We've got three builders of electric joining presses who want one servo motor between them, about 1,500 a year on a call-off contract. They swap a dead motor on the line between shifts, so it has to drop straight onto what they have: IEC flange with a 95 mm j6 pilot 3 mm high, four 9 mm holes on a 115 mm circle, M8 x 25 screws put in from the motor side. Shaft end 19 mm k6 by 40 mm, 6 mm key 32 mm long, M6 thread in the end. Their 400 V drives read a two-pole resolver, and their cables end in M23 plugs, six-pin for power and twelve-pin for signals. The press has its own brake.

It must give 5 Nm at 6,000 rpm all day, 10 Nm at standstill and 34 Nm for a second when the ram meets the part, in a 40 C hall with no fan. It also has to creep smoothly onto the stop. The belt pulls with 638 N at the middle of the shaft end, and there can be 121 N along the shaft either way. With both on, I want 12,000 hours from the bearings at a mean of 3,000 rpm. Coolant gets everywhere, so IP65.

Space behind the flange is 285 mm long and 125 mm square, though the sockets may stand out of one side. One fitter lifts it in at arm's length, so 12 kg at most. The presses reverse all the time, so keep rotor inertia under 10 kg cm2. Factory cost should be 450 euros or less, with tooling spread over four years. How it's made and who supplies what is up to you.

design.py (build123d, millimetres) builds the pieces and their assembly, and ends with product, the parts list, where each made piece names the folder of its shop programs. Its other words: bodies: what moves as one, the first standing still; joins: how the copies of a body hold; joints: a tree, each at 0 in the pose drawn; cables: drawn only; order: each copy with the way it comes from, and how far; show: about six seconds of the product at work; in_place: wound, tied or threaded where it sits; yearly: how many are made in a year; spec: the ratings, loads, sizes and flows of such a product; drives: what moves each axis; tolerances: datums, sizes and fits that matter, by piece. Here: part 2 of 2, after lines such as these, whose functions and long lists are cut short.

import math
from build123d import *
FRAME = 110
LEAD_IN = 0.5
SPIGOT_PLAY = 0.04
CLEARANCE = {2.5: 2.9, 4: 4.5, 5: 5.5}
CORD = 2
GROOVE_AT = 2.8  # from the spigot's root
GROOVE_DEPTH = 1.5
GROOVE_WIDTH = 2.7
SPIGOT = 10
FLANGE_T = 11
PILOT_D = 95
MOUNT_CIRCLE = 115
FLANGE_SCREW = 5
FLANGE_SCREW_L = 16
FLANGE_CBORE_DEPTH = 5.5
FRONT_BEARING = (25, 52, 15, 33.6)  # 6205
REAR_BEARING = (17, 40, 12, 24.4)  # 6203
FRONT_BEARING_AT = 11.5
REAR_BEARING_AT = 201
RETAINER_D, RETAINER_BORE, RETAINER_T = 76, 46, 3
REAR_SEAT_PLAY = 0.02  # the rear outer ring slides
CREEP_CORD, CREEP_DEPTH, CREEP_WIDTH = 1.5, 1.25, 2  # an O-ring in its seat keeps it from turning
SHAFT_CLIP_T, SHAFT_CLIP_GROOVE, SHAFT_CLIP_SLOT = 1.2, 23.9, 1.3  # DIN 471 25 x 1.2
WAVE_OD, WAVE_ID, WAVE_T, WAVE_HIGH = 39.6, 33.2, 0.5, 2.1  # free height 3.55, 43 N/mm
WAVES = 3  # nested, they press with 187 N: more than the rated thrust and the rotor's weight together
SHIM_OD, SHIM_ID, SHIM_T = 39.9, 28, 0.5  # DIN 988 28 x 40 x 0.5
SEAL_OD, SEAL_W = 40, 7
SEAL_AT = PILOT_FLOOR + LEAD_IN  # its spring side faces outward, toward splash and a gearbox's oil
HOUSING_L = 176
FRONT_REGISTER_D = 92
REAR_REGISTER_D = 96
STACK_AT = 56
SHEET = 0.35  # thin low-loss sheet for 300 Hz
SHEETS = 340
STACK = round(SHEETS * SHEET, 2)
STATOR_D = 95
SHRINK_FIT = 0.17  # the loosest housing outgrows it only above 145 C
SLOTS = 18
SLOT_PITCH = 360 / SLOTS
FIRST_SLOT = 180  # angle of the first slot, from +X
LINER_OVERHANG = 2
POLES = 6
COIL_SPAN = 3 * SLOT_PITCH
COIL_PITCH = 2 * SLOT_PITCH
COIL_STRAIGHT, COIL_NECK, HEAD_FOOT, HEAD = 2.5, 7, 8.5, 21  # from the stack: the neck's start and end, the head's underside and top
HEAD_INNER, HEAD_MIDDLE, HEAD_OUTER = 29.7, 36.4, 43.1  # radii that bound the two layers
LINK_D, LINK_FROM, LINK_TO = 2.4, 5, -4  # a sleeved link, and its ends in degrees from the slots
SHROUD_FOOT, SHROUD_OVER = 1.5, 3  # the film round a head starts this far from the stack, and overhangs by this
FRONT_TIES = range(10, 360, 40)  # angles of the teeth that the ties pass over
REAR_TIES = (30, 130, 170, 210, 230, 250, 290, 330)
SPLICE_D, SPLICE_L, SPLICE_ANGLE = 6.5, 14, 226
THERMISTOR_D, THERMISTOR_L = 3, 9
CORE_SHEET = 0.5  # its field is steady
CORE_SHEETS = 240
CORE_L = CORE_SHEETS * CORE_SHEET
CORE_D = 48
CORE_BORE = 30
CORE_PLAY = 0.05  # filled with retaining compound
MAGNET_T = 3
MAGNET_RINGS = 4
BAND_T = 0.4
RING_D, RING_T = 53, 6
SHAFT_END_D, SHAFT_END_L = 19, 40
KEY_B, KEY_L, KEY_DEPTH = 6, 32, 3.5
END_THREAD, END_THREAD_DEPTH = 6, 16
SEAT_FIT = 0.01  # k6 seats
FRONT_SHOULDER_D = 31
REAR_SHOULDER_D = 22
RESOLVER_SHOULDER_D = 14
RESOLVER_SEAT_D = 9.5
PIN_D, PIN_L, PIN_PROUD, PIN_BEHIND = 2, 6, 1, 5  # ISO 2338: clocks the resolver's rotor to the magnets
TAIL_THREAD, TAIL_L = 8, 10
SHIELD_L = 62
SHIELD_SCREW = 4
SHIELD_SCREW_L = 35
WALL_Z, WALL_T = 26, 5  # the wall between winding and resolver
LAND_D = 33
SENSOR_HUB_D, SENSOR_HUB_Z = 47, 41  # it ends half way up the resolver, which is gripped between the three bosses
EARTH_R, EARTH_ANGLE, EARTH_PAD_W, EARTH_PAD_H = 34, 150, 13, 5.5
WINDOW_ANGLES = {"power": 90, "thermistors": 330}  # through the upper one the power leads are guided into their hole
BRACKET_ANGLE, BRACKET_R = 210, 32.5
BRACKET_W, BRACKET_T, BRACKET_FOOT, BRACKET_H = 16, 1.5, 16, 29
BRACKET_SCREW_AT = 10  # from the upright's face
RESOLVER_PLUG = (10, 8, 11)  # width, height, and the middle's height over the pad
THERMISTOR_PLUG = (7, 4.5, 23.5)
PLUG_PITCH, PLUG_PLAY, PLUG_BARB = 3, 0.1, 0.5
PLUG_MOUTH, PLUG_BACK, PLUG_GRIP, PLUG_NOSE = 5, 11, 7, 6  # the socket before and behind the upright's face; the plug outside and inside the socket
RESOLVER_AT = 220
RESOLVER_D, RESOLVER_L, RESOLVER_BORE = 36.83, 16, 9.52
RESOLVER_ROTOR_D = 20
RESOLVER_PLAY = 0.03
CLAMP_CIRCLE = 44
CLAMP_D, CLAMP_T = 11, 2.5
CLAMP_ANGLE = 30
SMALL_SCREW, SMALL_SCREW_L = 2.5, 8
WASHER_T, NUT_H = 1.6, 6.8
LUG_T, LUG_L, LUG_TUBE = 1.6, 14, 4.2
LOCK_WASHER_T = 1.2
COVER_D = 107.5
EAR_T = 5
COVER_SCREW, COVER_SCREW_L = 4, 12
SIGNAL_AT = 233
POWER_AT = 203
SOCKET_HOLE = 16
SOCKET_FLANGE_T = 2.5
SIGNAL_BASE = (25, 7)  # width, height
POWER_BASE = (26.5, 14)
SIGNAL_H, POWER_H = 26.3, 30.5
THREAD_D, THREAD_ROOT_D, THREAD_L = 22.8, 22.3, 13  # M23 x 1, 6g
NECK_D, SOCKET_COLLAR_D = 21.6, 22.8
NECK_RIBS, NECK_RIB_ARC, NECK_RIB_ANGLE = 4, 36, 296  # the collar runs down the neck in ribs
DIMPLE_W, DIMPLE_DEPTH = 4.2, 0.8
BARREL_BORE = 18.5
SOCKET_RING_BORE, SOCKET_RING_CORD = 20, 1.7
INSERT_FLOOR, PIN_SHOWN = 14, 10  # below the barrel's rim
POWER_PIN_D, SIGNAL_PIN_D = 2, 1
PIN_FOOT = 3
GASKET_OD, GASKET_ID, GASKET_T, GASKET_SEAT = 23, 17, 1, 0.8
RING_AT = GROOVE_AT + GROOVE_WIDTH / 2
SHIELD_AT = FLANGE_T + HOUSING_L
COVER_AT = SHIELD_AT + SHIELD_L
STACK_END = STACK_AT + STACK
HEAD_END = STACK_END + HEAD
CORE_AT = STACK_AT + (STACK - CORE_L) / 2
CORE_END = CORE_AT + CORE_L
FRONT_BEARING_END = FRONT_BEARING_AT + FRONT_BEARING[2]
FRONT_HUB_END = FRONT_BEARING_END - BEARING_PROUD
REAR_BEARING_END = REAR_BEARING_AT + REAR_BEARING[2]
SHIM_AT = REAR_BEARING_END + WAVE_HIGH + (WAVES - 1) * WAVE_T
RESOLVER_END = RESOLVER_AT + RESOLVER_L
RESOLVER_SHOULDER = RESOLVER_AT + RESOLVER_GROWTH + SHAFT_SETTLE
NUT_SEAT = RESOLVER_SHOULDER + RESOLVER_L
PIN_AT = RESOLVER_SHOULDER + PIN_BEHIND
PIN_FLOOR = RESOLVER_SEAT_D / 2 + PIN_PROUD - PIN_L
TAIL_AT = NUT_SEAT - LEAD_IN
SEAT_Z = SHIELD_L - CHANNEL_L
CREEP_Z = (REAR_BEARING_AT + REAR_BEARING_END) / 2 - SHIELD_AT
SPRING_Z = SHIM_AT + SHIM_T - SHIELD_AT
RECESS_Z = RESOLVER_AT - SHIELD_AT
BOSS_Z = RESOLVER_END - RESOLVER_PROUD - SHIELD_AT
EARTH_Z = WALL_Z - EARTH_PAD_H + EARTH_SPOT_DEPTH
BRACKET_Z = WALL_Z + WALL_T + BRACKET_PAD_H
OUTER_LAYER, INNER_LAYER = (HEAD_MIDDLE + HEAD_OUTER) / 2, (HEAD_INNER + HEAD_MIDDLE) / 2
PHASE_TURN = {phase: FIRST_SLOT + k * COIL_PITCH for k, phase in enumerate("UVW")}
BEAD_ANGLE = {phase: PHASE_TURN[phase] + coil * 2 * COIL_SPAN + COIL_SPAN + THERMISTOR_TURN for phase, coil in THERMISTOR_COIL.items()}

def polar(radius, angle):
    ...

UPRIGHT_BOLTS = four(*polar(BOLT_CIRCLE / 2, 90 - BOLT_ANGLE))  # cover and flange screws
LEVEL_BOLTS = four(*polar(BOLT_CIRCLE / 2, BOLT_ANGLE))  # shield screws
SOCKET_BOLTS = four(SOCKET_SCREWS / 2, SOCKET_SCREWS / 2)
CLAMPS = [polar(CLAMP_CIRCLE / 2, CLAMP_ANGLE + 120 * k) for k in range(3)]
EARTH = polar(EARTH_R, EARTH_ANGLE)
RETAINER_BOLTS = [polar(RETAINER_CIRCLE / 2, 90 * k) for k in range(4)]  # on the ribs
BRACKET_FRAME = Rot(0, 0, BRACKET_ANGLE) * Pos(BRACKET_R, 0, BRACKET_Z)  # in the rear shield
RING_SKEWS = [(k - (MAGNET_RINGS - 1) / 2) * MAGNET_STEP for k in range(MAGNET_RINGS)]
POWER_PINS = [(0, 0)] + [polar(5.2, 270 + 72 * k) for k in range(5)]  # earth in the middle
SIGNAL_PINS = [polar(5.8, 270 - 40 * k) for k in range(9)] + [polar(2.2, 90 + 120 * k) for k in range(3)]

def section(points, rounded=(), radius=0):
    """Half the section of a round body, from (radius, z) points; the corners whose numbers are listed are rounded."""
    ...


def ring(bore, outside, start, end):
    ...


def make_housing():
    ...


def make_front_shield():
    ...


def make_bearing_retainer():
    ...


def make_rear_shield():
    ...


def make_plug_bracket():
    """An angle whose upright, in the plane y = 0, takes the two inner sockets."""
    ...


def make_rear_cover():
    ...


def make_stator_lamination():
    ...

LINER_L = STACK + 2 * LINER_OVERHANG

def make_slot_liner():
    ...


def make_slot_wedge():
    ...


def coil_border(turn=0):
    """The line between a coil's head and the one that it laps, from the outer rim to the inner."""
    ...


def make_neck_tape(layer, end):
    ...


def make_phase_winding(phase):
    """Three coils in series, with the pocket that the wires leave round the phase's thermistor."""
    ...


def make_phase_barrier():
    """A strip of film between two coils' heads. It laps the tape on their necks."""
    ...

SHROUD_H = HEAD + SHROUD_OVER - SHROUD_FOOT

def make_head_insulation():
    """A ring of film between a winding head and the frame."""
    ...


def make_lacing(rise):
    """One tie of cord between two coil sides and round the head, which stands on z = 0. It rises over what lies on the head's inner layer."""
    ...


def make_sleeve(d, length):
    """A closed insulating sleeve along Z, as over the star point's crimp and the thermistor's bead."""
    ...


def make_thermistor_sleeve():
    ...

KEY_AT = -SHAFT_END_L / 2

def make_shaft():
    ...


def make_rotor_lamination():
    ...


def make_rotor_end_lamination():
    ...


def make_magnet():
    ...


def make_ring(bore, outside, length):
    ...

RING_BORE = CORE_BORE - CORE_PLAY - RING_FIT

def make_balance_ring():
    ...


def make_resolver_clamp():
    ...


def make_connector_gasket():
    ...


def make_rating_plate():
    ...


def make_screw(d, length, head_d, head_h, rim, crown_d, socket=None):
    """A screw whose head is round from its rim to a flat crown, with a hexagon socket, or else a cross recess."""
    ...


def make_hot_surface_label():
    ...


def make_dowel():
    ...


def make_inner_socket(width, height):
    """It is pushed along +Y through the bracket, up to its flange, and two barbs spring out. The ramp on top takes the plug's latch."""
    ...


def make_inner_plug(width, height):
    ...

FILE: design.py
def make_nut():  # ISO 4032 M8 x 1
    with BuildPart() as nut:
        with BuildSketch():
            RegularPolygon(6.5, 6, major_radius=False)
        extrude(amount=NUT_H)
        revolve(section([(TAIL_THREAD / 2, 0), (6.4, 0), (7.6, 0.8), (7.6, NUT_H - 0.8), (6.4, NUT_H), (TAIL_THREAD / 2, NUT_H)]), Axis.Z, mode=Mode.INTERSECT)
    return nut.part


def make_lock_washer():  # DIN 7980 M4, pressed flat
    with BuildPart() as washer:
        revolve(ring(4.6, 7, 0, LOCK_WASHER_T), Axis.Z, 355)
    return washer.part


def make_inner_ring(bore, outside, width, shoulder):
    with BuildPart() as inner:
        revolve(section([(bore / 2, 0), (shoulder / 2, 0), (shoulder / 2, width), (bore / 2, width)], (0, 3), 0.6), Axis.Z)
        with Locations((0, 0, width / 2)):
            Torus((bore + outside) / 4, 0.145 * (outside - bore) + 0.03, mode=Mode.SUBTRACT)  # the raceway
    return inner.part


def make_outer_ring(bore, outside, width, shoulder):
    """With its balls and both shields."""
    lip, pitch, r = shoulder / 2 + 0.3, (bore + outside) / 4, outside / 2
    rim = 2 * pitch - shoulder / 2
    with BuildPart() as outer:
        revolve(section([(lip, 0.3), (rim, 0.3), (rim, 0), (r, 0), (r, width), (rim, width), (rim, width - 0.3), (lip, width - 0.3),
                         (lip, width - 1.5), (rim, width - 1.5), (rim, 1.5), (lip, 1.5)], (3, 4), 0.6), Axis.Z)
        with Locations((0, 0, width / 2)):
            Torus(pitch, 0.145 * (outside - bore))  # the row of balls
    return outer.part


def make_shaft_circlip():
    lug, back, hole, wide, gap, inner = 4.4, 3, 2, 4, 4.2, SHAFT_CLIP_GROOVE / 2
    across = (gap + wide) / 2
    with BuildPart() as clip:
        with BuildSketch() as flat:
            with Locations((0, 0.2 * back)):
                Circle(inner + 0.8 * back)
            with Locations((-across, -0.6 * inner), (across, -0.6 * inner)):
                Rectangle(wide, inner + lug, align=(Align.CENTER, Align.MAX))
            Circle(inner + lug, mode=Mode.INTERSECT)
            Circle(inner, mode=Mode.SUBTRACT)
            Rectangle(gap, inner + 2 * lug, align=(Align.CENTER, Align.MAX), mode=Mode.SUBTRACT)
            fillet(flat.vertices(), 0.15 * back)
            down = math.sqrt((inner + lug - hole) ** 2 - across**2)
            with Locations((-across, -down), (across, -down)):
                Circle(hole / 2, mode=Mode.SUBTRACT)
        extrude(amount=SHAFT_CLIP_T)
    return clip.part


def make_wave_washer():
    wave = (WAVE_HIGH - WAVE_T) / 2
    rims = [Edge.make_spline([(*polar(d / 2, a), wave + wave * math.cos(math.radians(3 * a))) for a in range(0, 360, 10)], periodic=True) for d in (WAVE_ID, WAVE_OD)]
    with BuildPart() as washer:
        extrude(Face.make_surface_from_curves(*rims), amount=WAVE_T, dir=(0, 0, 1))
    return washer.part


def make_shaft_seal():
    r, h, w = FRONT_BEARING[0] / 2, (SEAL_OD - FRONT_BEARING[0]) / 2, SEAL_W
    case = [(0.93, 0), (1, 0.1), (1, 0.9), (0.93, 1), (0.76, 1), (0.72, 0.95), (0.72, 0.28)]
    lip = [(0.3, 0.28), (0.25, 0.42), (0.3, 0.56), (0.3, 0.76), (0.36, 0.8), (0.36, 0.88), (0.3, 0.95), (0.23, 0.95), (0, 0.72), (0.205, 0.28), (0.22, 0)]
    with BuildPart() as seal:
        revolve(section([(r + a * h, b * w) for a, b in case] + [(r + a * w, b * w) for a, b in lip]), Axis.Z)
        with Locations((0, 0, 0.66 * w)):
            Torus(r + 0.34 * w, 0.07 * w)  # the garter spring
    return seal.part


def make_o_ring(bore, cord):
    with BuildPart() as o_ring:
        Torus((bore + cord) / 2, cord / 2)
    return o_ring.part


def make_key():
    with BuildPart() as key:
        with BuildSketch():
            SlotOverall(KEY_L, KEY_B)
        extrude(amount=KEY_B)
        chamfer(key.faces().sort_by(Axis.Z)[0].edges() + key.faces().sort_by(Axis.Z)[-1].edges(), 0.3)
    return key.part


def make_earth_lug():
    palm, barrel = 8, 7
    with BuildPart() as lug:
        with BuildSketch():
            Circle(palm / 2)
            with Locations((palm / 4, 0)):
                Rectangle(palm / 2 + 0.2, palm)
            Circle(4.3 / 2, mode=Mode.SUBTRACT)
        extrude(amount=LUG_T)
        with BuildSketch(Plane.YZ.offset(palm / 2)):
            with Locations((0, LUG_T / 2)):
                RectangleRounded(palm, LUG_T, 0.2 * LUG_T)
        with BuildSketch(Plane.YZ.offset(LUG_L - barrel)):
            with Locations((0, LUG_TUBE / 2)):
                RectangleRounded(LUG_TUBE, LUG_TUBE, LUG_TUBE / 2 - 0.02)
        loft()
        with BuildSketch(Plane.YZ.offset(LUG_L - barrel)):
            with Locations((0, LUG_TUBE / 2)):
                Circle(LUG_TUBE / 2)
                Circle(1.3, mode=Mode.SUBTRACT)
        extrude(amount=barrel)
    return lug.part


def make_resolver_stator():
    r, bore, case = RESOLVER_D / 2, RESOLVER_ROTOR_D / 2 + 0.4, RESOLVER_D / 2 - 2.5
    with BuildPart() as stator:
        revolve(section([(bore, 1), (case, 1), (case, 0), (r - 0.3, 0), (r, 0.3), (r, RESOLVER_L), (case, RESOLVER_L), (case, RESOLVER_L - 1), (bore, RESOLVER_L - 1)]), Axis.Z)
    return stator.part


def make_resolver_rotor():
    bore, hub, r = RESOLVER_BORE / 2, RESOLVER_SHOULDER_D / 2, RESOLVER_ROTOR_D / 2
    with BuildPart() as rotor:
        revolve(section([(bore, LEAD_IN), (bore + LEAD_IN, 0), (hub, 0), (hub, 1), (r, 1), (r, RESOLVER_L - 1), (hub, RESOLVER_L - 1), (hub, RESOLVER_L), (bore, RESOLVER_L)]), Axis.Z)
        Box(PIN_D + 0.05, bore + PIN_PROUD + 0.2, RESOLVER_L, align=(Align.CENTER, Align.MIN, Align.MIN), mode=Mode.SUBTRACT)  # the keyway
    return rotor.part


def barrel_foot(height):
    """The outline along which the barrel is staked into its base."""
    r = NECK_D / 2 - 0.5
    return [(r + 0.4, SOCKET_FLANGE_T), (r + 0.4, SOCKET_FLANGE_T + 1), (r, SOCKET_FLANGE_T + 1), (r, height)]


def make_connector_base(width, height):
    with BuildPart() as base:
        with BuildSketch():
            RectangleRounded(width, width, 2.5)
        extrude(amount=height)
        with BuildSketch(Plane.XY.offset(SOCKET_FLANGE_T)):  # the corners are cut away for the screws
            Rectangle(2 * width, 2 * width)
            Circle(width / 2 + 1.6, mode=Mode.SUBTRACT)
            with Locations(*SOCKET_BOLTS):
                Circle(2.8)
        extrude(amount=height, mode=Mode.SUBTRACT)
        with BuildSketch(Plane.XZ.offset(width / 2 - DIMPLE_DEPTH)):  # the notch, round at its foot, that stakes the barrel
            with Locations((0, SOCKET_FLANGE_T + height)):
                SlotOverall(2 * height - 0.4, DIMPLE_W, rotation=90)
        extrude(amount=DIMPLE_DEPTH, mode=Mode.SUBTRACT)
        revolve(section([(0, 0), (GASKET_OD / 2 + 0.4, 0), (GASKET_OD / 2 + 0.4, GASKET_SEAT), (SOCKET_HOLE / 2, GASKET_SEAT), (SOCKET_HOLE / 2, SOCKET_FLANGE_T),
                         *barrel_foot(height), (0, height)]), Axis.Z, mode=Mode.SUBTRACT)
        with Locations(*SOCKET_BOLTS):
            Hole(CLEARANCE[SMALL_SCREW] / 2 - 0.1)
    return base.part


def ring_height(height):
    return height - THREAD_L - SOCKET_RING_CORD / 2 - 0.1


def make_connector_barrel(base_height, height):
    root, crest, neck, collar, start = THREAD_ROOT_D / 2, THREAD_D / 2, NECK_D / 2, SOCKET_COLLAR_D / 2, height - THREAD_L
    groove = 2 * ring_height(height) - start
    lip = max(groove - 1.2, base_height + 0.2)
    with BuildPart() as rib:
        revolve(ring(SOCKET_RING_BORE, SOCKET_COLLAR_D, base_height, lip), Axis.Z, NECK_RIB_ARC)
    with BuildPart() as barrel:
        with BuildSketch(Plane.XZ):
            with BuildLine():
                Polyline((root, height), (BARREL_BORE / 2, height), (BARREL_BORE / 2, SOCKET_FLANGE_T), *barrel_foot(base_height), (neck, base_height),
                         (neck, lip), (collar, lip), (collar, groove), (SOCKET_RING_BORE / 2, groove), (SOCKET_RING_BORE / 2, start), (root, start))
                for k in range(THREAD_L):
                    ThreePointArc((root, start + k), (crest, start + k + 0.5), (root, start + k + 1))
            make_face()
        revolve(axis=Axis.Z)
        with PolarLocations(0, NECK_RIBS, NECK_RIB_ANGLE - NECK_RIB_ARC / 2):
            add(rib.part)
        with PolarLocations(root + 0.8, 3, 281):  # the three tracks of the quick lock
            with Locations((0, 0, start)):
                Box(2, 2.8, THREAD_L, align=(Align.CENTER, Align.CENTER, Align.MIN), mode=Mode.SUBTRACT)
    return barrel.part


def make_contact(height, pin_d):
    r, floor = pin_d / 2, height - INSERT_FLOOR
    with BuildPart() as contact:  # crimp barrel, the collar that latches in the insert, and the pin
        revolve(section([(0, PIN_FOOT), (r + 0.4, PIN_FOOT), (r + 0.4, floor - 4), (r + 0.8, floor - 4), (r + 0.8, floor - 2), (r, floor - 2), (r, floor + PIN_SHOWN - r),
                         (0.4 * r, floor + PIN_SHOWN), (0, floor + PIN_SHOWN)]), Axis.Z)
    return contact.part


def make_connector_insert(height, pins, pin_d):
    with BuildPart() as insert:
        with BuildSketch(Plane.XY.offset(SOCKET_FLANGE_T)):
            Circle(BARREL_BORE / 2)
        extrude(amount=height - INSERT_FLOOR - SOCKET_FLANGE_T)
        with Locations(*pins):
            add(make_contact(height, pin_d), mode=Mode.SUBTRACT)
            Cylinder(pin_d / 2 + 0.4, 2 * PIN_FOOT, mode=Mode.SUBTRACT)
        with Locations((0, BARREL_BORE / 2 - 0.9, height - INSERT_FLOOR)):  # the key that clocks the plug
            Box(2, 1.6, PIN_SHOWN, align=(Align.CENTER, Align.CENTER, Align.MIN))
    return insert.part


def at(distance, x=0, y=0, turn=0):
    """A place on the motor, which lies on its lower flat with the shaft along +y."""
    return Pos(0, 0, FRAME / 2) * Rot(90, 0, 0) * Pos(x, y, distance) * Rot(0, 0, turn)


def on_top(distance, x=0, y=0, height=0):
    return Pos(x, y - distance, FRAME + height)


def core_ring(k):
    """The places of the rotor sheets under ring k of the magnets; those of the two front rings lie face down."""
    count, down = CORE_SHEETS // MAGNET_RINGS, RING_SKEWS[k] < 0
    return [at(CORE_AT + (k * count + n + down) * CORE_SHEET) * Rot(0, 180 * down, 0) for n in range(count)]


FORWARD = Rot(180, 0, 0)
SLOT_TURNS = [FIRST_SLOT + k * SLOT_PITCH for k in range(SLOTS)]
COIL_TURNS = SLOT_TURNS[::2]
NORTH, SOUTH = ([(k, 360 / POLES * pole + skew) for k, skew in enumerate(RING_SKEWS) for pole in range(first, POLES, 2)] for first in (0, 1))  # ring and angle of each magnet
LUG_PLACE = at(SHIELD_AT + EARTH_Z, *EARTH, EARTH_ANGLE + 105) * FORWARD
SPLICE_PLACE = at(HEAD_END + SPLICE_D / 2, *polar(INNER_LAYER, SPLICE_ANGLE), SPLICE_ANGLE) * Rot(-90, 0, 0) * Pos(0, 0, -SPLICE_L / 2)
BEAD_PLACES = [at(HEAD_END, *polar(INNER_LAYER, angle)) * FORWARD for angle in BEAD_ANGLE.values()]
BRACKET_PLACE = at(SHIELD_AT) * BRACKET_FRAME
RESOLVER_PLUG_PLACE, THERMISTOR_PLUG_PLACE = (BRACKET_PLACE * Pos(0, 0, level) for _, _, level in (RESOLVER_PLUG, THERMISTOR_PLUG))

if __name__ == "__main__":
    stator_sheet, middle_sheet, end_sheet = make_stator_lamination(), make_rotor_lamination(), make_rotor_end_lamination()
    liner, wedge, barrier, shroud, magnet = make_slot_liner(), make_slot_wedge(), make_phase_barrier(), make_head_insulation(), make_magnet()
    tapes = {(layer, end): make_neck_tape(layer, end) for layer in ("outer", "inner") for end in ("front", "rear")}
    front_tie, rear_tie = make_lacing(0), make_lacing(SPLICE_D)
    thermistor, sleeve, wave_washer = make_sleeve(THERMISTOR_D, THERMISTOR_L), make_thermistor_sleeve(), make_wave_washer()
    balance_ring, clamp, gasket = make_balance_ring(), make_resolver_clamp(), make_connector_gasket()
    flange_screw = make_screw(FLANGE_SCREW, FLANGE_SCREW_L, 8.5, 5, 4.5, 7.7, 4)
    shield_screw = make_screw(SHIELD_SCREW, SHIELD_SCREW_L, 7.6, 2.2, 0.35, 3.1, 2.5)
    cover_screw = make_screw(COVER_SCREW, COVER_SCREW_L, 7.6, 2.2, 0.35, 3.1, 2.5)
    small_screw = make_screw(SMALL_SCREW, SMALL_SCREW_L, 5, 2.1, 0.9, 2.9)
    joint_ring, socket_ring = make_o_ring(FRONT_REGISTER_D - 2 * GROOVE_DEPTH, CORD), make_o_ring(SOCKET_RING_BORE, SOCKET_RING_CORD)
    power_pin, signal_pin = make_contact(POWER_H, POWER_PIN_D), make_contact(SIGNAL_H, SIGNAL_PIN_D)
    assembly = Compound(children=[
        at(FLANGE_T) * make_housing(),  # Housing-1
        at(0) * make_front_shield(),  # Front shield-1
        at(SHIELD_AT) * make_rear_shield(),  # Rear shield-1
        at(COVER_AT) * make_rear_cover(),  # Rear cover-1
        *[at(STACK_AT + k * SHEET, turn=FIRST_SLOT) * stator_sheet for k in range(SHEETS)],  # Stator lamination
        *[at(STACK_AT - LINER_OVERHANG, turn=turn) * liner for turn in SLOT_TURNS],  # Slot liner
        *[at(STACK_AT - LINER_OVERHANG, turn=turn) * wedge for turn in SLOT_TURNS],  # Slot wedge
        at(STACK_AT + STACK / 2, turn=PHASE_TURN["U"]) * make_phase_winding("U"),  # Stator winding U-1
        at(STACK_AT + STACK / 2, turn=PHASE_TURN["V"]) * make_phase_winding("V"),  # Stator winding V-1
        at(STACK_AT + STACK / 2, turn=PHASE_TURN["W"]) * make_phase_winding("W"),  # Stator winding W-1
        *[at(STACK_AT, turn=turn) * tapes["outer", "front"] for turn in COIL_TURNS],  # Front outer coil tape
        *[at(STACK_AT, turn=turn + COIL_SPAN) * tapes["inner", "front"] for turn in COIL_TURNS],  # Front inner coil tape
        *[at(STACK_END, turn=turn) * tapes["outer", "rear"] for turn in COIL_TURNS],  # Rear outer coil tape
        *[at(STACK_END, turn=turn + COIL_SPAN) * tapes["inner", "rear"] for turn in COIL_TURNS],  # Rear inner coil tape
        *[at(place, turn=turn) * barrier for place in (STACK_AT - HEAD, STACK_END + COIL_NECK) for turn in COIL_TURNS],  # Phase barrier
        *[at(place) * shroud for place in (STACK_AT - SHROUD_FOOT - SHROUD_H, STACK_END + SHROUD_FOOT)],  # Head insulation
        *[at(STACK_AT, turn=turn) * FORWARD * front_tie for turn in FRONT_TIES],  # Lacing cord
        *[at(STACK_END, turn=turn) * rear_tie for turn in REAR_TIES],  # Lead lacing cord
        SPLICE_PLACE * make_sleeve(SPLICE_D, SPLICE_L),  # Star point splice-1
        *[place * thermistor for place in BEAD_PLACES],  # Thermistor
        *[place * sleeve for place in BEAD_PLACES],  # Thermistor sleeve
        at(0) * make_shaft(),  # Shaft-1
        at(KEY_AT, 0, SHAFT_END_D / 2 - KEY_DEPTH) * Rot(-90, 0, 90) * make_key(),  # Key-1
        at(PIN_AT, 0, PIN_FLOOR) * Rot(-90, 0, 0) * make_dowel(),  # Resolver pin-1
        *[place * middle_sheet for k in (1, 2) for place in core_ring(k)],  # Rotor lamination
        *[place * end_sheet for k in (0, 3) for place in core_ring(k)],  # Rotor end lamination
        *[at(CORE_AT + k * CORE_L / MAGNET_RINGS, turn=turn) * magnet for k, turn in NORTH],  # Rotor magnet north
        *[at(CORE_AT + k * CORE_L / MAGNET_RINGS, turn=turn) * magnet for k, turn in SOUTH],  # Rotor magnet south
        at(CORE_AT) * make_ring(CORE_D + 2 * MAGNET_T, CORE_D + 2 * (MAGNET_T + BAND_T), CORE_L),  # Rotor band-1
        *[at(place) * balance_ring for place in (CORE_AT - RING_T, CORE_END)],  # Balance ring
        at(FRONT_BEARING_AT) * make_inner_ring(*FRONT_BEARING),  # Front bearing inner ring-1
        at(FRONT_BEARING_AT) * make_outer_ring(*FRONT_BEARING),  # Front bearing outer ring-1
        at(REAR_BEARING_AT) * make_inner_ring(*REAR_BEARING),  # Rear bearing inner ring-1
        at(REAR_BEARING_AT) * make_outer_ring(*REAR_BEARING),  # Rear bearing outer ring-1
        at(FRONT_BEARING_END) * make_bearing_retainer(),  # Bearing retainer-1
        *[at(FRONT_BEARING_END + RETAINER_T, x, y) * cover_screw for x, y in RETAINER_BOLTS],  # Retainer screw, thread lock
        at(FRONT_BEARING_AT - SHAFT_CLIP_T) * make_shaft_circlip(),  # Shaft circlip-1
        *[at(REAR_BEARING_END + k * WAVE_T) * wave_washer for k in range(WAVES)],  # Wave washer
        at(SHIM_AT) * make_ring(SHIM_ID, SHIM_OD, SHIM_T),  # Shim ring-1
        at(SHIELD_AT + CREEP_Z) * make_o_ring(REAR_BEARING[1] + 2 * (CREEP_DEPTH - CREEP_CORD), CREEP_CORD),  # Bearing O-ring-1
        at(SEAL_AT + SEAL_W) * FORWARD * make_shaft_seal(),  # Shaft seal-1
        *[at(place) * joint_ring for place in (FLANGE_T + RING_AT, COVER_AT - RING_AT)],  # Joint O-ring
        at(SHIELD_AT - RING_AT) * make_o_ring(REAR_REGISTER_D - 2 * GROOVE_DEPTH, CORD),  # Rear shield O-ring-1
        at(RESOLVER_AT) * make_resolver_stator(),  # Resolver stator-1
        at(RESOLVER_SHOULDER) * make_resolver_rotor(),  # Resolver rotor-1
        at(NUT_SEAT) * make_ring(8.4, 16, WASHER_T),  # Resolver washer-1
        at(NUT_SEAT + WASHER_T) * make_nut(),  # Resolver nut, thread lock-1
        *[at(RESOLVER_END, x, y) * clamp for x, y in CLAMPS],  # Resolver clamp
        *[at(RESOLVER_END + CLAMP_T, x, y) * small_screw for x, y in CLAMPS],  # Clamp screw, thread lock
        BRACKET_PLACE * make_plug_bracket(),  # Plug bracket-1
        BRACKET_PLACE * Pos(0, -BRACKET_SCREW_AT, BRACKET_T) * cover_screw,  # Bracket screw, thread lock-1
        RESOLVER_PLUG_PLACE * make_inner_socket(*RESOLVER_PLUG[:2]),  # Resolver socket-1
        RESOLVER_PLUG_PLACE * make_inner_plug(*RESOLVER_PLUG[:2]),  # Resolver plug-1
        THERMISTOR_PLUG_PLACE * make_inner_socket(*THERMISTOR_PLUG[:2]),  # Thermistor socket-1
        THERMISTOR_PLUG_PLACE * make_inner_plug(*THERMISTOR_PLUG[:2]),  # Thermistor plug-1
        LUG_PLACE * make_earth_lug(),  # Earth lug-1
        LUG_PLACE * Pos(0, 0, LUG_T) * make_lock_washer(),  # Earth lock washer-1
        LUG_PLACE * Pos(0, 0, LUG_T + LOCK_WASHER_T) * cover_screw,  # Earth screw-1
        *[at(FLANGE_CBORE_DEPTH, x, y) * FORWARD * flange_screw for x, y in UPRIGHT_BOLTS],  # Flange screw, thread lock
        *[at(SHIELD_AT + SEAT_Z, x, y) * shield_screw for x, y in LEVEL_BOLTS],  # Shield screw
        *[at(COVER_AT + EAR_T, x, y) * cover_screw for x, y in UPRIGHT_BOLTS],  # Cover screw, thread lock
        *[on_top(place) * gasket for place in (SIGNAL_AT, POWER_AT)],  # Connector gasket
        on_top(SIGNAL_AT) * make_connector_base(*SIGNAL_BASE),  # Signal connector base-1
        on_top(SIGNAL_AT) * make_connector_barrel(SIGNAL_BASE[1], SIGNAL_H),  # Signal connector barrel-1
        on_top(SIGNAL_AT) * make_connector_insert(SIGNAL_H, SIGNAL_PINS, SIGNAL_PIN_D),  # Signal connector insert-1
        *[on_top(SIGNAL_AT, x, y) * signal_pin for x, y in SIGNAL_PINS],  # Signal contact
        on_top(POWER_AT) * make_connector_base(*POWER_BASE),  # Power connector base-1
        on_top(POWER_AT) * make_connector_barrel(POWER_BASE[1], POWER_H),  # Power connector barrel-1
        on_top(POWER_AT) * make_connector_insert(POWER_H, POWER_PINS, POWER_PIN_D),  # Power connector insert-1
        *[on_top(POWER_AT, x, y) * power_pin for x, y in POWER_PINS],  # Power contact
        *[on_top(place, height=ring_height(height)) * socket_ring for place, height in ((SIGNAL_AT, SIGNAL_H), (POWER_AT, POWER_H))],  # Connector O-ring
        *[on_top(place, x, y, SOCKET_FLANGE_T) * small_screw for place in (SIGNAL_AT, POWER_AT) for x, y in SOCKET_BOLTS],  # Connector screw, thread lock
        at(FLANGE_T + HOUSING_L / 2, FRAME / 2) * Rot(0, 90, 0) * make_rating_plate(),  # Rating plate-1
        on_top(FLANGE_T + HOUSING_L / 2) * make_hot_surface_label(),  # Hot surface label-1
    ])


def copies(name, count, first=1):
    return [f"{name}-{k}" for k in range(first, count + 1)]


def made(folder, material, finish, **more):
    return {"folder": folder, "material": material, "finish": finish, **more}


def bought(name, material, finish, grams, **more):
    return {"bought": name, "material": material, "finish": finish, "grams": grams, **more}


def put(names, way, travel):
    return {"put": [names] if isinstance(names, str) else names, "from": way, "travel": travel}


def wound(*names):
    return {"put": list(names), "in_place": "wound"}


def heading(place, way):
    return list((place * Pos(*way)).position - place.position)


def plugged(name, stroke):
    """A plug or socket comes from the rear, and is then pushed square to the bracket's upright."""
    return {"put": [name], "path": [heading(BRACKET_PLACE, (0, stroke, 0)), heading(BRACKET_PLACE, (0, 0, 35))]}


def stop(x, y, distance, way):
    """A point of a lead and its heading, both as (across, up, toward the rear)."""
    return ["frame", [x, -distance, FRAME / 2 + y], [way[0], -way[2], way[1]]]


def round_axis(radius, angle, distance, sense, climb=0):
    return stop(*polar(radius, angle), distance, (*polar(1, angle + sense * 90), climb))


def outward(radius, angle, distance, sense=1):
    return stop(*polar(radius, angle), distance, (*polar(sense, angle), 0))


def rearward(radius, angle, distance, sense=1):
    return stop(*polar(radius, angle), distance, (0, 0, sense))


def along(radius, distance, start, end):
    """Stops on an arc round the axis, 30 degrees apart at most."""
    count = math.ceil(abs(end - start) / 30)
    return [round_axis(radius, start + (end - start) * k / count, distance, math.copysign(1, end - start)) for k in range(count + 1)]


def to_contact(socket_at, pin, knee, level):
    """From a run round the hub up into a socket. The leads that come from one side bend about one centre, at x = knee."""
    x, distance = pin[0], socket_at - pin[1]
    return [stop(knee, SOCKET_MOUTH - abs(knee - x), (level + distance) / 2, (-math.copysign(1, knee), 0, 0)),
            *[stop(x, height, distance, (0, 1, 0)) for height in (SOCKET_MOUTH, FRAME / 2 + PIN_FOOT)]]


def on_piece(place, point, way):
    return ["frame", list((place * Pos(*point)).position), heading(place, way)]


def lead(d, colour, *stops):
    return {"d": d, "finish": f"{colour} plastic", "through": list(stops)}


def phase_lead(phase, colour, pin, lane):
    """From the phase's first coil the long way round the hub, under it and up its far side."""
    start, level = PHASE_TURN[phase], HEAD_END + POWER_BEND + lane * POWER_LANE
    run = along(OUTER_LAYER, level, start + math.degrees((level - HEAD_END) / OUTER_LAYER), LOOP_END)
    return lead(POWER_LEAD, colour, rearward(OUTER_LAYER, start, HEAD_END), *run, *to_contact(POWER_AT, pin, POWER_KNEE, level))


def earth_lead():
    level = SHIELD_AT + EARTH_Z - LUG_TUBE / 2
    return lead(POWER_LEAD, "green", on_piece(LUG_PLACE, (LUG_L, 0, LUG_TUBE / 2), (1, 0, 0)), *along(HEAD_MIDDLE, level, EARTH_ANGLE + 60, LOOP_END),
                *to_contact(POWER_AT, POWER_PINS[0], POWER_KNEE, level))


def star_lead(phase, entry):
    """From the inner layer of the phase's last coil, under the ties, into the splice."""
    x, y = polar(SPLICE_D / 4, entry)
    radius, start, level = INNER_LAYER + x, PHASE_TURN[phase] - COIL_SPAN - 16, HEAD_END + SPLICE_D / 2 - y
    run = along(radius, level, start + 20, SPLICE_ANGLE - 40) if start + 20 < SPLICE_ANGLE - 40 else []
    return lead(LINK_D, "#d9c48a", round_axis(radius, start, HEAD_END, 1, 0.5), *run, on_piece(SPLICE_PLACE, (x, y, 0), (0, 0, 1)))


def cavity(column, row):
    return column * PLUG_PITCH, row * PLUG_PITCH / 2


def into_plug(place, x, z):
    return on_piece(place, (x, PLUG_MOUTH + PLUG_GRIP, z), (0, -1, 0))


def pigtail(place, colour, number, x, z):
    """From an inner socket round the resolver's bosses, clear of the shaft's nut, and up to a contact of the signal connector."""
    pin = SIGNAL_PINS[number - 1]
    level, radius = SIGNAL_AT - pin[1], math.hypot(SIGNAL_KNEE, SOCKET_MOUTH - SIGNAL_KNEE - pin[0])
    return lead(SIGNAL_LEAD, colour, on_piece(place, (x, -PLUG_BACK, z), (0, -1, 0)), round_axis(max(radius, BRACKET_R), CLAMP_ANGLE + 120, level, -1),
                *to_contact(SIGNAL_AT, pin, -SIGNAL_KNEE, level))


def resolver_lead(k, colour, x, z):
    angle = RESOLVER_OUTLET - 5 * k
    over_rim = [outward(radius, angle, RESOLVER_END + 3) for radius in (RESOLVER_D / 2 - 1, SENSOR_HUB_D / 2 + 3)]
    return lead(SIGNAL_LEAD, colour, rearward(RESOLVER_ROTOR_D / 2 + 3, angle, RESOLVER_END - 1), *over_rim,
                round_axis(BRACKET_R + 3 + x, CLAMP_ANGLE + 240, SHIELD_AT + BRACKET_Z + RESOLVER_PLUG[2] + z, -1), into_plug(RESOLVER_PLUG_PLACE, x, z))


def thermistor_link(first, second, side):
    """From one bead, under a tie, to the next."""
    radius, turn = INNER_LAYER + side * SENSOR_LEAD / 2, math.degrees(SENSOR_BEND / INNER_LAYER)
    return lead(SENSOR_LEAD, "yellow", rearward(radius, BEAD_ANGLE[first], HEAD_END), *along(radius, HEAD_END + SENSOR_BEND, BEAD_ANGLE[first] + turn, BEAD_ANGLE[second] - turn),
                rearward(radius, BEAD_ANGLE[second], HEAD_END, -1))

def thermistor_lead(phase, side, turn, *on_head):
    """From an end bead through the window in the wall, and over the resolver's leads to the plug."""
    radius, angle, level = INNER_LAYER + side * SENSOR_LEAD / 2, WINDOW_ANGLES["thermistors"] + turn, SHIELD_AT + BRACKET_Z + THERMISTOR_PLUG[2]
    through_wall = [rearward(BRACKET_R, angle, SHIELD_AT + z) for z in (WALL_Z, RECESS_Z + RESOLVER_L - SENSOR_BEND)]
    return lead(SENSOR_LEAD, "blue", rearward(radius, BEAD_ANGLE[phase], HEAD_END), *on_head, *through_wall,
                *along(BRACKET_R + 2 + side * PLUG_PITCH / 2, level, angle - 22, CLAMP_ANGLE + 230), into_plug(THERMISTOR_PLUG_PLACE, *cavity(side / 2, 0)))


POWER_LEAD, POWER_BEND, POWER_LANE, POWER_KNEE = 2.4, 8, 2.6, 13
LOOP_END = 365  # angle at which the power leads leave their lanes
SIGNAL_LEAD, SIGNAL_KNEE = 0.9, 10
SENSOR_LEAD, SENSOR_BEND = 1.5, 5  # PTFE wire in a glass-silicone sleeve
SOCKET_MOUTH = 44.5  # from the axis to where the leads run straight up
RESOLVER_OUTLET = 315
RESOLVER_LEADS = [("red", 2, cavity(1, 1)), ("yellow", 11, cavity(1, -1)), ("black", 1, cavity(0, 1)), ("white", 10, cavity(0, -1)), ("blue", 12, cavity(-1, 1)),
                  ("white", 7, cavity(-1, -1))]  # colour, pin of the signal connector, place in the inner plug
FRONT, REAR, UP = [0, 1, 0], [0, -1, 0], [0, 0, 1]
PAINT = "#26262a paint"
# Clearance C3 leaves the balls free on the k6 seats, with the shaft warmer than the end shields.
LOCATING_BEARING = "deep groove ball bearing 6205-2Z C3, 25 x 52 x 15, 14 kN, polyurea grease 160 C"
FLOATING_BEARING = "deep groove ball bearing 6203-2Z C3, 17 x 40 x 12, 9.55 kN, polyurea grease 160 C"
RESOLVER = "hollow-shaft resolver size 15, 2 poles, 7 V 10 kHz"
SIGNAL_SOCKET = "M23 signal connector, straight flange socket, 12 pins, 160 V 7 A, IP67"
POWER_SOCKET = "M23 power connector, straight flange socket, 6 pins, 630 V 28 A, IP67"
WIRE = "enamelled copper wire class F, 3 x 0.9 mm, 3 coils of 18 turns, motor winding 400 V 7.6 A, phase "
MAGNET = "neodymium arc magnet N40SH, R27 x R24 x 30, 50 degrees, magnetised radially, "
COIL_TAPE = "polyester-glass insulating tape, class F, 0.15 as wound"
INNER_PLUGS = "wire-to-wire crimp connector, 3 mm pitch, keyed and latched, 125 C, "
STATOR_SHEETS = copies("Stator lamination", SHEETS)
END_SHEETS = copies("Rotor end lamination", CORE_SHEETS // 2)
ROTOR_SHEETS = END_SHEETS[:CORE_SHEETS // 4] + copies("Rotor lamination", CORE_SHEETS // 2) + END_SHEETS[CORE_SHEETS // 4:]
LINERS, WEDGES, BARRIERS = copies("Slot liner", SLOTS), copies("Slot wedge", SLOTS), copies("Phase barrier", SLOTS)
MAGNETS = dict(zip(copies("Rotor magnet north", len(NORTH)) + copies("Rotor magnet south", len(SOUTH)), NORTH + SOUTH))
TAPE_NAMES = [f"{end} {layer} coil tape" for end in ("Front", "Rear") for layer in ("outer", "inner")]
TAPES = [name for piece in TAPE_NAMES for name in copies(piece, len(COIL_TURNS))]
SIGNAL_PARTS = ["Signal connector base-1", "Signal connector barrel-1", "Signal connector insert-1", *copies("Signal contact", len(SIGNAL_PINS))]
POWER_PARTS = ["Power connector base-1", "Power connector barrel-1", "Power connector insert-1", *copies("Power contact", len(POWER_PINS))]
TIES = dict(zip(copies("Lacing cord", len(FRONT_TIES)) + copies("Lead lacing cord", len(REAR_TIES)), [*FRONT_TIES, *REAR_TIES]))
THERMISTORS, SLEEVES = copies("Thermistor", 3), copies("Thermistor sleeve", 3)
PHASE_OF_SLOT = "UWVUWV"
J6, K6_LARGE, K6_SMALL = [-0.009, 0.013], [-0.008, 0.005], [-0.009, 0.002]  # from the sizes as drawn: pilot, seats over 18 and under 18


def spigot_limits(register, root, way):
    """A spigot's two lands and the floor of its groove."""
    return [*[{"at": [0, (register - SPIGOT_PLAY) / 2, root + way * land], "size": "js6"} for land in (GROOVE_AT + GROOVE_WIDTH + LEAD_IN, GROOVE_AT / 2)],
            {"at": [0, register / 2 - GROOVE_DEPTH, root + way * RING_AT], "size": "js9"}]


product = {
    "name": "AC servo motor, frame 110, 5 Nm at 6000 rpm",
    "yearly": 1500,
    "pieces": {
        # Only the outside is painted. The joint faces stay bare and carry the earth from the rear shield's lug to the other pieces.
        "Housing": made("housing", "aluminium 6063-T6", PAINT),
        "Front shield": made("front_shield", "aluminium A356", PAINT),
        "Rear shield": made("rear_shield", "aluminium A356", PAINT),
        "Rear cover": made("rear_cover", "aluminium A356", PAINT),
        "Stator lamination": made("stator_lamination", "electrical steel M270-35A", "steel"),
        # The insulation is a class F laminate of polyester film and fleece, named after its film
        "Slot liner": made("slot_liner", "PET", "#efe6c8 plastic", flexible=True),
        "Slot wedge": made("slot_wedge", "PET", "#efe6c8 plastic", flexible=True),
        "Head insulation": made("head_insulation", "PET", "#efe6c8 plastic", flexible=True),
        "Phase barrier": made("phase_barrier", "PET", "#efe6c8 plastic", flexible=True),
        "Shaft": made("shaft", "steel C45", "bright steel"),
        "Rotor lamination": made("rotor_lamination", "electrical steel M400-50A", "steel"),
        "Rotor end lamination": made("rotor_end_lamination", "electrical steel M400-50A", "steel"),
        "Bearing retainer": made("bearing_retainer", "structural steel S355", "zinc steel"),
        "Plug bracket": made("plug_bracket", "galvanised steel DX51D", "zinc steel"),
        "Balance ring": made("balance_ring", "brass C360", "brass"),
        "Resolver clamp": made("resolver_clamp", "free-cutting steel 11SMnPb30", "zinc steel"),
        "Connector gasket": made("connector_gasket", "rubber FKM", "black rubber"),
        "Rating plate": made("rating_plate", "PET", "#c4c6c8 plastic"),
        "Stator winding U": bought(WIRE + "U", "copper", "copper", 365),
        "Stator winding V": bought(WIRE + "V", "copper", "copper", 365),
        "Stator winding W": bought(WIRE + "W", "copper", "copper", 365),
        **{name: bought(COIL_TAPE, "polyester glass tape", "#efe6c8 cloth", 0.07, flexible=True) for name in TAPE_NAMES},
        "Lacing cord": bought("braided polyester lacing cord", "polyester cord", "white cloth", 0.05),
        "Lead lacing cord": bought("braided polyester lacing cord", "polyester cord", "white cloth", 0.05),
        "Star point splice": bought("crimp splice 6 mm2 in a closed-end insulating sleeve, 4 kV, class H", "copper in aramid paper and polyimide", "white plastic", 2),
        "Thermistor": bought("PTC thermistor 140 C, DIN 44081, sleeved, 2.5 kV", "ceramic in PTFE", "blue plastic", 0.3),
        "Thermistor sleeve": bought("closed-end insulating sleeve 3 x 0.5, spiral wound, 4 kV, class H", "aramid paper and polyimide", "#efe6c8 plastic", 0.08),
        "Rotor magnet north": bought(MAGNET + "north pole outward, marked red", "neodymium", "nickel", 14.8),
        "Rotor magnet south": bought(MAGNET + "south pole outward, marked blue", "neodymium", "nickel", 14.8),
        "Rotor band": bought("resin glass banding tape 0.2 x 20, two layers", "glass fibre in epoxy", "#c9b27a plastic", 15),
        "Key": bought("parallel key DIN6885 A 6 x 6 x 32, steel C45", "steel C45", "bright steel", 8.68),
        "Front bearing inner ring": {"bought": LOCATING_BEARING, "material": "steel", "finish": "steel"},
        "Front bearing outer ring": {"bought": LOCATING_BEARING, "material": "steel", "finish": "steel"},
        "Rear bearing inner ring": {"bought": FLOATING_BEARING, "material": "steel", "finish": "steel"},
        "Rear bearing outer ring": {"bought": FLOATING_BEARING, "material": "steel", "finish": "steel"},
        "Retainer screw, thread lock": {"bought": "ISO7380 M4x12"},
        "Shaft circlip": bought("shaft circlip DIN 471 25 x 1.2, groove 23.9 x 1.3", "spring steel", "blackened spring steel", 1.84),
        "Wave washer": bought("wave spring washer for bearing 6203, 39.6 x 33.2 x 0.5, 70 N", "spring steel", "bright steel", 1.44, flexible=True),
        "Shim ring": bought("shim ring 28 x 40 x 0.5, steel, DIN 988", "steel", "bright steel", 2.5),
        "Shaft seal": bought("rotary shaft seal 25 x 40 x 7, type A, fkm", "rubber FKM", "#5a3a2a rubber", 11.8),
        "Bearing O-ring": {"bought": "ORING 39.5x1.5", "material": "rubber FKM"},
        # The joints' O-rings are drawn as stretched onto their grooves' floors of 89 and 93.
        "Joint O-ring": {"bought": "ORING 87x2", "material": "rubber FKM"},
        "Rear shield O-ring": {"bought": "ORING 91x2", "material": "rubber FKM"},
        "Connector O-ring": {"bought": "ORING 20x1.7", "material": "rubber FKM"},
        "Resolver stator": bought(RESOLVER, "steel and copper", "steel", 65),
        "Resolver rotor": bought(RESOLVER, "steel and copper", "copper", 25),
        "Resolver pin": {"bought": "ISO2338 2x6"},
        "Resolver washer": {"bought": "ISO7089 M8"},
        "Resolver nut, thread lock": {"bought": "ISO4032 M8x1"},
        "Clamp screw, thread lock": {"bought": "ISO7045 M2.5x8"},
        "Bracket screw, thread lock": {"bought": "ISO7380 M4x12"},
        "Resolver socket": bought(INNER_PLUGS + "panel socket, 6 pins", "PA6-GF30 V0", "black plastic", 1.5),
        "Resolver plug": bought(INNER_PLUGS + "plug, 6 pins", "PA6-GF30 V0", "white plastic", 1.2),
        "Thermistor socket": bought(INNER_PLUGS + "panel socket, 2 pins", "PA6-GF30 V0", "black plastic", 0.6),
        "Thermistor plug": bought(INNER_PLUGS + "plug, 2 pins", "PA6-GF30 V0", "white plastic", 0.5),
        "Earth lug": bought("bare ring terminal 2.5 mm2, M4", "copper, tinned", "tin", 1.2),
        "Earth lock washer": bought("spring lock washer M4, DIN 7980, square section, 4.1 x 7 x 1.2", "spring steel", "zinc steel", 0.19),
        "Earth screw": {"bought": "ISO7380 M4x12"},
        "Flange screw, thread lock": {"bought": "ISO4762 M5x16", "finish": "blackened steel"},
        "Shield screw": {"bought": "ISO7380 M4x35", "finish": PAINT},
        "Cover screw, thread lock": {"bought": "ISO7380 M4x12", "finish": PAINT},
        "Connector screw, thread lock": {"bought": "ISO7045 M2.5x8", "finish": PAINT},
        "Signal connector base": bought(SIGNAL_SOCKET, "zinc", PAINT, 10),
        "Signal connector barrel": bought(SIGNAL_SOCKET, "zinc", "nickel", 17),
        "Signal connector insert": bought(SIGNAL_SOCKET, "PA6-GF30 V0", "black plastic", 3),
        "Signal contact": bought(SIGNAL_SOCKET, "brass", "gold", 0.25),
        "Power connector base": bought(POWER_SOCKET, "zinc", PAINT, 26),
        "Power connector barrel": bought(POWER_SOCKET, "zinc", "nickel", 19),
        "Power connector insert": bought(POWER_SOCKET, "PA6-GF30 V0", "black plastic", 4),
        "Power contact": bought(POWER_SOCKET, "brass", "gold", 1),
        "Hot surface label": bought("hot-surface warning label ISO 7010 W017, triangle 50, self-adhesive polyester, 150 C", "PET", "yellow plastic", 0.3),
    },
    "bodies": {
        "frame": ["Housing-1"],
        "rotor": ["Shaft-1", "Key-1", *ROTOR_SHEETS, *MAGNETS, "Rotor band-1", *copies("Balance ring", 2), "Front bearing inner ring-1", "Rear bearing inner ring-1",
                  "Shaft circlip-1", "Resolver pin-1", "Resolver rotor-1", "Resolver washer-1", "Resolver nut, thread lock-1"],
    },
    "joins": [
        # Both stacks are bonded by the sheets' baking varnish.
        *[[a, b, "glue"] for sheets in (STATOR_SHEETS, ROTOR_SHEETS) for a, b in zip(sheets, sheets[1:])],
        # The housing is shrunk over the stator at 160 C. With the whole frame at 120 C the loosest fit still holds some 300 Nm.
        *[[sheet, "Housing-1", "press"] for sheet in STATOR_SHEETS],
        *[[sheet, "Shaft-1", "glue"] for sheet in ROTOR_SHEETS],
        *[[name, ROTOR_SHEETS[(2 * k + 1) * CORE_SHEETS // (2 * MAGNET_RINGS)], "glue"] for name, (k, _) in MAGNETS.items()],
        *[[name, STATOR_SHEETS[SHEETS // 2], "glue"] for name in LINERS],
        *[["Rotor band-1", name, "glue"] for name in MAGNETS],
        # The impregnating resin sets winding and insulation.
        *[[name, f"Stator winding {PHASE_OF_SLOT[k % 6]}-1", "glue"] for names in (LINERS, WEDGES) for k, name in enumerate(names)],
        *[[name, f"Stator winding {'UVW'[k % 3]}-1", "glue"] for names in (TAPES, BARRIERS) for k, name in enumerate(names)],
        *[[name, f"Stator winding {phase}-1", "glue"] for phase in "UVW" for name in copies("Head insulation", 2)],
        *[[name, f"Stator winding {'UVW'[int((turn - coil_border(FIRST_SLOT)[-1][1]) // COIL_PITCH) % 3]}-1", "tie"] for name, turn in TIES.items()],
        ["Star point splice-1", "Stator winding U-1", "glue"],
        *[[name, f"Stator winding {phase}-1", "glue"] for name, phase in zip(SLEEVES, BEAD_ANGLE)],
        *[[bead, name, "glue"] for bead, name in zip(THERMISTORS, SLEEVES)],
        # Balance rings and bearings go on warm; the rings are also bedded in the core's compound.
        *[[name, "Shaft-1", "press"] for name in ("Balance ring-1", "Balance ring-2", "Key-1", "Resolver pin-1", "Front bearing inner ring-1", "Rear bearing inner ring-1")],
        ["Balance ring-1", ROTOR_SHEETS[0], "glue"],
        ["Balance ring-2", ROTOR_SHEETS[-1], "glue"],
        ["Shaft seal-1", "Front shield-1", "press"],
        *[[f"{name} socket-1", other, "snap"] for name in ("Resolver", "Thermistor") for other in ("Plug bracket-1", f"{name} plug-1")],
        ["Shaft circlip-1", "Shaft-1", "snap"],
        ["Rating plate-1", "Housing-1", "glue"],
        ["Hot surface label-1", "Housing-1", "glue"],
    ],
    "joints": [{"name": "shaft", "type": "hinge", "on": "frame", "moves": "rotor", "at": [0, -FRONT_BEARING_AT, FRAME / 2], "axis": FRONT}],
    # 54 turns a phase and 2.16 mWb a pole give 45 V per 1000 rpm: 0.74 Nm/A cold, 0.67 hot. The peak torque is an estimate.
    "drives": [{"joint": "shaft", "by": ["Stator winding U-1", "Rotor band-1"], "rated": 5, "peak": 34, "speed": 36000, "brake": False}],
    # Power connector: U, V and W on FEP leads of 1.5 mm2 to the windings, whose other ends meet in the star point; earth to the lug on the rear shield. No brake.
    # Signal connector: the drive's 7 V 10 kHz excitation on pins 10 and 7, cosine on 2 and 1, sine on 11 and 12; the three thermistors in series on 8 and 9.
    # The thermistors have two insulations against the winding, on beads and leads. They and the resolver are plugged, under the cover, to pigtails of the signal connector.
    # The power leads get their contacts on the bench. Their loop round the hub gives 40 mm, to draw them out of the hole and latch them in the insert.
    "cables": [
        phase_lead("U", "black", POWER_PINS[1], 2), phase_lead("V", "brown", POWER_PINS[2], 1), phase_lead("W", "grey", POWER_PINS[5], 0), earth_lead(),
        star_lead("U", 150), star_lead("V", 30), star_lead("W", 270),
        *[resolver_lead(k, colour, *place) for k, (colour, _, place) in enumerate(RESOLVER_LEADS)],
        *[pigtail(RESOLVER_PLUG_PLACE, colour, number, *place) for colour, number, place in RESOLVER_LEADS],
        thermistor_lead("V", -1, -8, *along(INNER_LAYER - SENSOR_LEAD / 2, HEAD_END + SENSOR_BEND, BEAD_ANGLE["V"] + 9, BEAD_ANGLE["V"] + 18)),
        thermistor_link("V", "W", 1), thermistor_link("W", "U", -1), thermistor_lead("U", 1, 10),
        *[pigtail(THERMISTOR_PLUG_PLACE, "blue", number, *cavity(column, 0)) for number, column in ((8, -0.5), (9, 0.5))],
    ],
    "order": [
        {"group": "stator", "steps": [
            {"put": STATOR_SHEETS[:1]}, *[put(sheet, REAR, 5) for sheet in STATOR_SHEETS[1:]],
            put(LINERS, REAR, LINER_L),
            put(WEDGES, REAR, LINER_L),
            *[wound(f"Stator winding {phase}-1") for phase in "UVW"], *[wound(*copies(name, len(COIL_TURNS))) for name in TAPE_NAMES], {"put": BARRIERS, "in_place": "threaded"},
            put(SLEEVES, REAR, 15), put(THERMISTORS, REAR, 15), put("Star point splice-1", REAR, 10),
            put("Head insulation-1", FRONT, 25), put("Head insulation-2", REAR, 30), {"put": list(TIES), "in_place": "tied"}]},
        {"group": "flange", "steps": [
            {"put": ["Front shield-1"]}, put(["Front bearing outer ring-1", "Front bearing inner ring-1"], REAR, 25), put("Bearing retainer-1", REAR, 10),
            put(copies("Retainer screw, thread lock", 4), REAR, 15), put("Joint O-ring-1", REAR, 20)]},
        {"group": "rotor core", "steps": [{"put": ROTOR_SHEETS[:1]}, *[put(sheet, REAR, 5) for sheet in ROTOR_SHEETS[1:]]]},
        {"group": "rotor", "steps": [
            {"put": ["Shaft-1"]}, put("Balance ring-1", REAR, 200), put("@rotor core", REAR, 190), put("Balance ring-2", REAR, 70),
            *[put(name, heading(at(0, turn=turn), (1, 0, 0)), 10) for name, (_, turn) in MAGNETS.items()],
            wound("Rotor band-1"), put("Resolver pin-1", UP, 30), put(["Rear bearing inner ring-1", "Rear bearing outer ring-1"], REAR, 45),
            put("@flange", FRONT, 75), put("Shaft circlip-1", FRONT, 55)]},
        {"group": "rear shield", "steps": [
            {"put": ["Rear shield-1"]}, put("Earth lug-1", FRONT, 35), put("Earth lock washer-1", FRONT, 35), put("Earth screw-1", FRONT, 45),
            put("Shim ring-1", FRONT, 45), *[put(name, FRONT, 45) for name in copies("Wave washer", WAVES)[::-1]], put("Bearing O-ring-1", FRONT, 35),
            put("Rear shield O-ring-1", FRONT, 10)]},
        {"group": "signal connector", "steps": [{"put": SIGNAL_PARTS}, put("Connector O-ring-1", UP, 20)]},
        {"group": "power connector", "steps": [{"put": POWER_PARTS}, put("Connector O-ring-2", UP, 20)]},
        {"group": "cover", "steps": [{"put": ["Rear cover-1"]}, put("Joint O-ring-2", FRONT, 10)]},
        {"put": ["Housing-1"]},
        put("@stator", REAR, 160),
        put("@rotor", FRONT, 240),
        put(copies("Flange screw, thread lock", 4), FRONT, 25),
        put("@rear shield", REAR, 70),
        put(copies("Shield screw", 4), REAR, 75),
        put(["Resolver rotor-1", "Resolver stator-1"], REAR, 35),
        put("Resolver washer-1", REAR, 15),
        put("Resolver nut, thread lock-1", REAR, 15),
        put(copies("Resolver clamp", 3), REAR, 15),
        put(copies("Clamp screw, thread lock", 3), REAR, 20),
        put("Plug bracket-1", REAR, 35),
        put("Bracket screw, thread lock-1", REAR, 45),
        put(copies("Connector gasket", 2), UP, 10),
        put("@power connector", UP, 15),
        put("@signal connector", UP, 15),
        put(copies("Connector screw, thread lock", 8), UP, 40),
        *[plugged(f"{name} socket-1", -PLUG_MOUTH - BRACKET_T - 0.5) for name in ("Resolver", "Thermistor")],
        *[plugged(f"{name} plug-1", PLUG_NOSE + 0.5) for name in ("Resolver", "Thermistor")],
        put("@cover", REAR, 15),
        put(copies("Cover screw, thread lock", 4), REAR, 20),
        put("Shaft seal-1", FRONT, 50),
        put("Key-1", UP, 10),
        put("Rating plate-1", [1, 0, 0], 10),
        put("Hot surface label-1", UP, 10),
    ],
    # The five lengths from the front bearing's shoulder keep the wave washers' room and the resolver's two halves within 0.25.
    "tolerances": {
        "Housing": {"general": "ISO 2768-mK", "datums": [[0, FRAME / 2 - 3, HOUSING_L], [0, STATOR_D / 2, HOUSING_L / 2]],
                    "features": [{"at": [0, STATOR_D / 2, HOUSING_L / 2], "size": "JS7"}, {"at": [0, FRAME / 2 - 3, 0], "place": 0.05},
                                 {"at": [0, FRONT_REGISTER_D / 2, SPIGOT], "size": "JS7", "position": 0.03, "ra": 1.6},
                                 {"at": [0, REAR_REGISTER_D / 2, HOUSING_L - SPIGOT + 1], "size": "JS7", "position": 0.03, "ra": 1.6}]},
        # A ground carbide die holds the stator sheets' outside for the shrink fit.
        "Stator lamination": {"datums": [[0, -STATOR_D / 2 + 3, 0]], "features": [{"at": [0, -(STATOR_D + SHRINK_FIT) / 2, SHEET / 2], "size": [-0.015, 0.015]}]},
        "Balance ring": {"general": "ISO 2768-mK", "datums": [[0, RING_D / 2 - 3, 0]], "features": [{"at": [0, RING_BORE / 2, RING_T / 2], "size": "JS7"}]},
        "Front shield": {"datums": [[0, FRAME / 2 - 3, FLANGE_T], spigot_limits(FRONT_REGISTER_D, FLANGE_T, 1)[0]["at"]],  # run-out to DIN 42955 N
                         "features": [*spigot_limits(FRONT_REGISTER_D, FLANGE_T, 1), {"at": [0, PILOT_D / 2, -1], "size": J6, "position": 0.05},
                                      {"at": [0, FRONT_BEARING[1] / 2, FRONT_BEARING_END - 5], "size": "H6", "position": 0.03, "ra": 0.8},
                                      {"at": [0, SEAL_OD / 2, SEAL_AT + SEAL_W / 2], "size": "H8", "position": 0.1},
                                      {"at": [0, FRONT_BEARING[1] / 2 - 2, FRONT_BEARING_AT], "place": 0.03}, {"at": [0, FRONT_BEARING[1] / 2 + 2, FRONT_HUB_END], "place": 0.03}]},
        "Rear shield": {"datums": [[0, FRAME / 2 - 3, 0], spigot_limits(REAR_REGISTER_D, 0, -1)[0]["at"]],
                        "features": [*spigot_limits(REAR_REGISTER_D, 0, -1),
                                     *[{"at": [0, (REAR_BEARING[1] + REAR_SEAT_PLAY) / 2, CREEP_Z + side], "size": "JS6", "position": 0.03, "ra": 0.8} for side in (-3, 3)],
                                     {"at": [0, (RESOLVER_D + RESOLVER_PLAY) / 2, RECESS_Z + 3], "size": "JS7", "position": 0.05},
                                     {"at": [0, -FRONT_REGISTER_D / 2, SHIELD_L - RING_AT], "size": "H8", "ra": 1.6},
                                     *[{"at": [0, LAND_D / 2 + 1, z], "place": 0.05} for z in (SPRING_Z, RECESS_Z)],
                                     {"at": [0, -CLAMP_CIRCLE / 2 - 4, BOSS_Z], "place": 0.05}]},
        "Rear cover": {"datums": [[0, COVER_D / 2 - 3, 0], spigot_limits(FRONT_REGISTER_D, 0, -1)[0]["at"]], "features": spigot_limits(FRONT_REGISTER_D, 0, -1)},
        "Shaft": {"general": "ISO 2768-mK", "datums": [[0, FRONT_SHOULDER_D / 2 - 1.5, FRONT_BEARING_END], [0, (FRONT_BEARING[0] + SEAT_FIT) / 2, FRONT_BEARING_END - 5]],
                  "features": [{"at": [0, -(SHAFT_END_D + SEAT_FIT) / 2, KEY_AT], "size": K6_LARGE, "position": 0.016},
                               {"at": [0, -(CORE_BORE - CORE_PLAY) / 2, CORE_AT + CORE_L / 2], "size": "js6"},
                               {"at": [0, (FRONT_BEARING[0] + SEAT_FIT) / 2, FRONT_BEARING_END - 5], "size": K6_LARGE, "ra": 0.4},
                               {"at": [0, (REAR_BEARING[0] + SEAT_FIT) / 2, REAR_BEARING_END - 5], "size": K6_SMALL, "position": 0.02, "ra": 0.4},
                               {"at": [RESOLVER_SEAT_D / 2, 0, TAIL_AT - 5], "size": "js6", "position": 0.02}, {"at": [PIN_D / 2, PIN_FLOOR + PIN_L / 2, PIN_AT], "size": "H7"},
                               {"at": [0, REAR_SHOULDER_D / 2 - 1.2, REAR_BEARING_AT], "place": 0.05}, {"at": [0, RESOLVER_SHOULDER_D / 2 - 1, RESOLVER_SHOULDER], "place": 0.05}]},
    },
    "show": [{"move": {"shaft": 90}, "seconds": 0.8}, {"move": {"shaft": 270}, "seconds": 1}, {"move": {"shaft": -90}, "seconds": 1.2},
             {"move": {"shaft": 1080}, "seconds": 3, "steady": True}],
    "spec": {"grams": 9600, "volts": 400, "watts": 3140, "ip": 65, "rpm": 6000, "size": [FRAME, None, None],
             "mates": [["Front shield-1", f"PCD {MOUNT_CIRCLE}"], ["Shaft-1", f"M{END_THREAD}"]],
             "loads": [{"on": "Shaft-1", "newtons": 638, "way": [0, 0, -1], "at": [0, SHAFT_END_L / 2, FRAME / 2]},
                       {"on": "Shaft-1", "newtons": 121, "way": REAR, "at": [0, SHAFT_END_L, FRAME / 2]}, {"joint": "shaft", "newton_metres": 34}]},
}
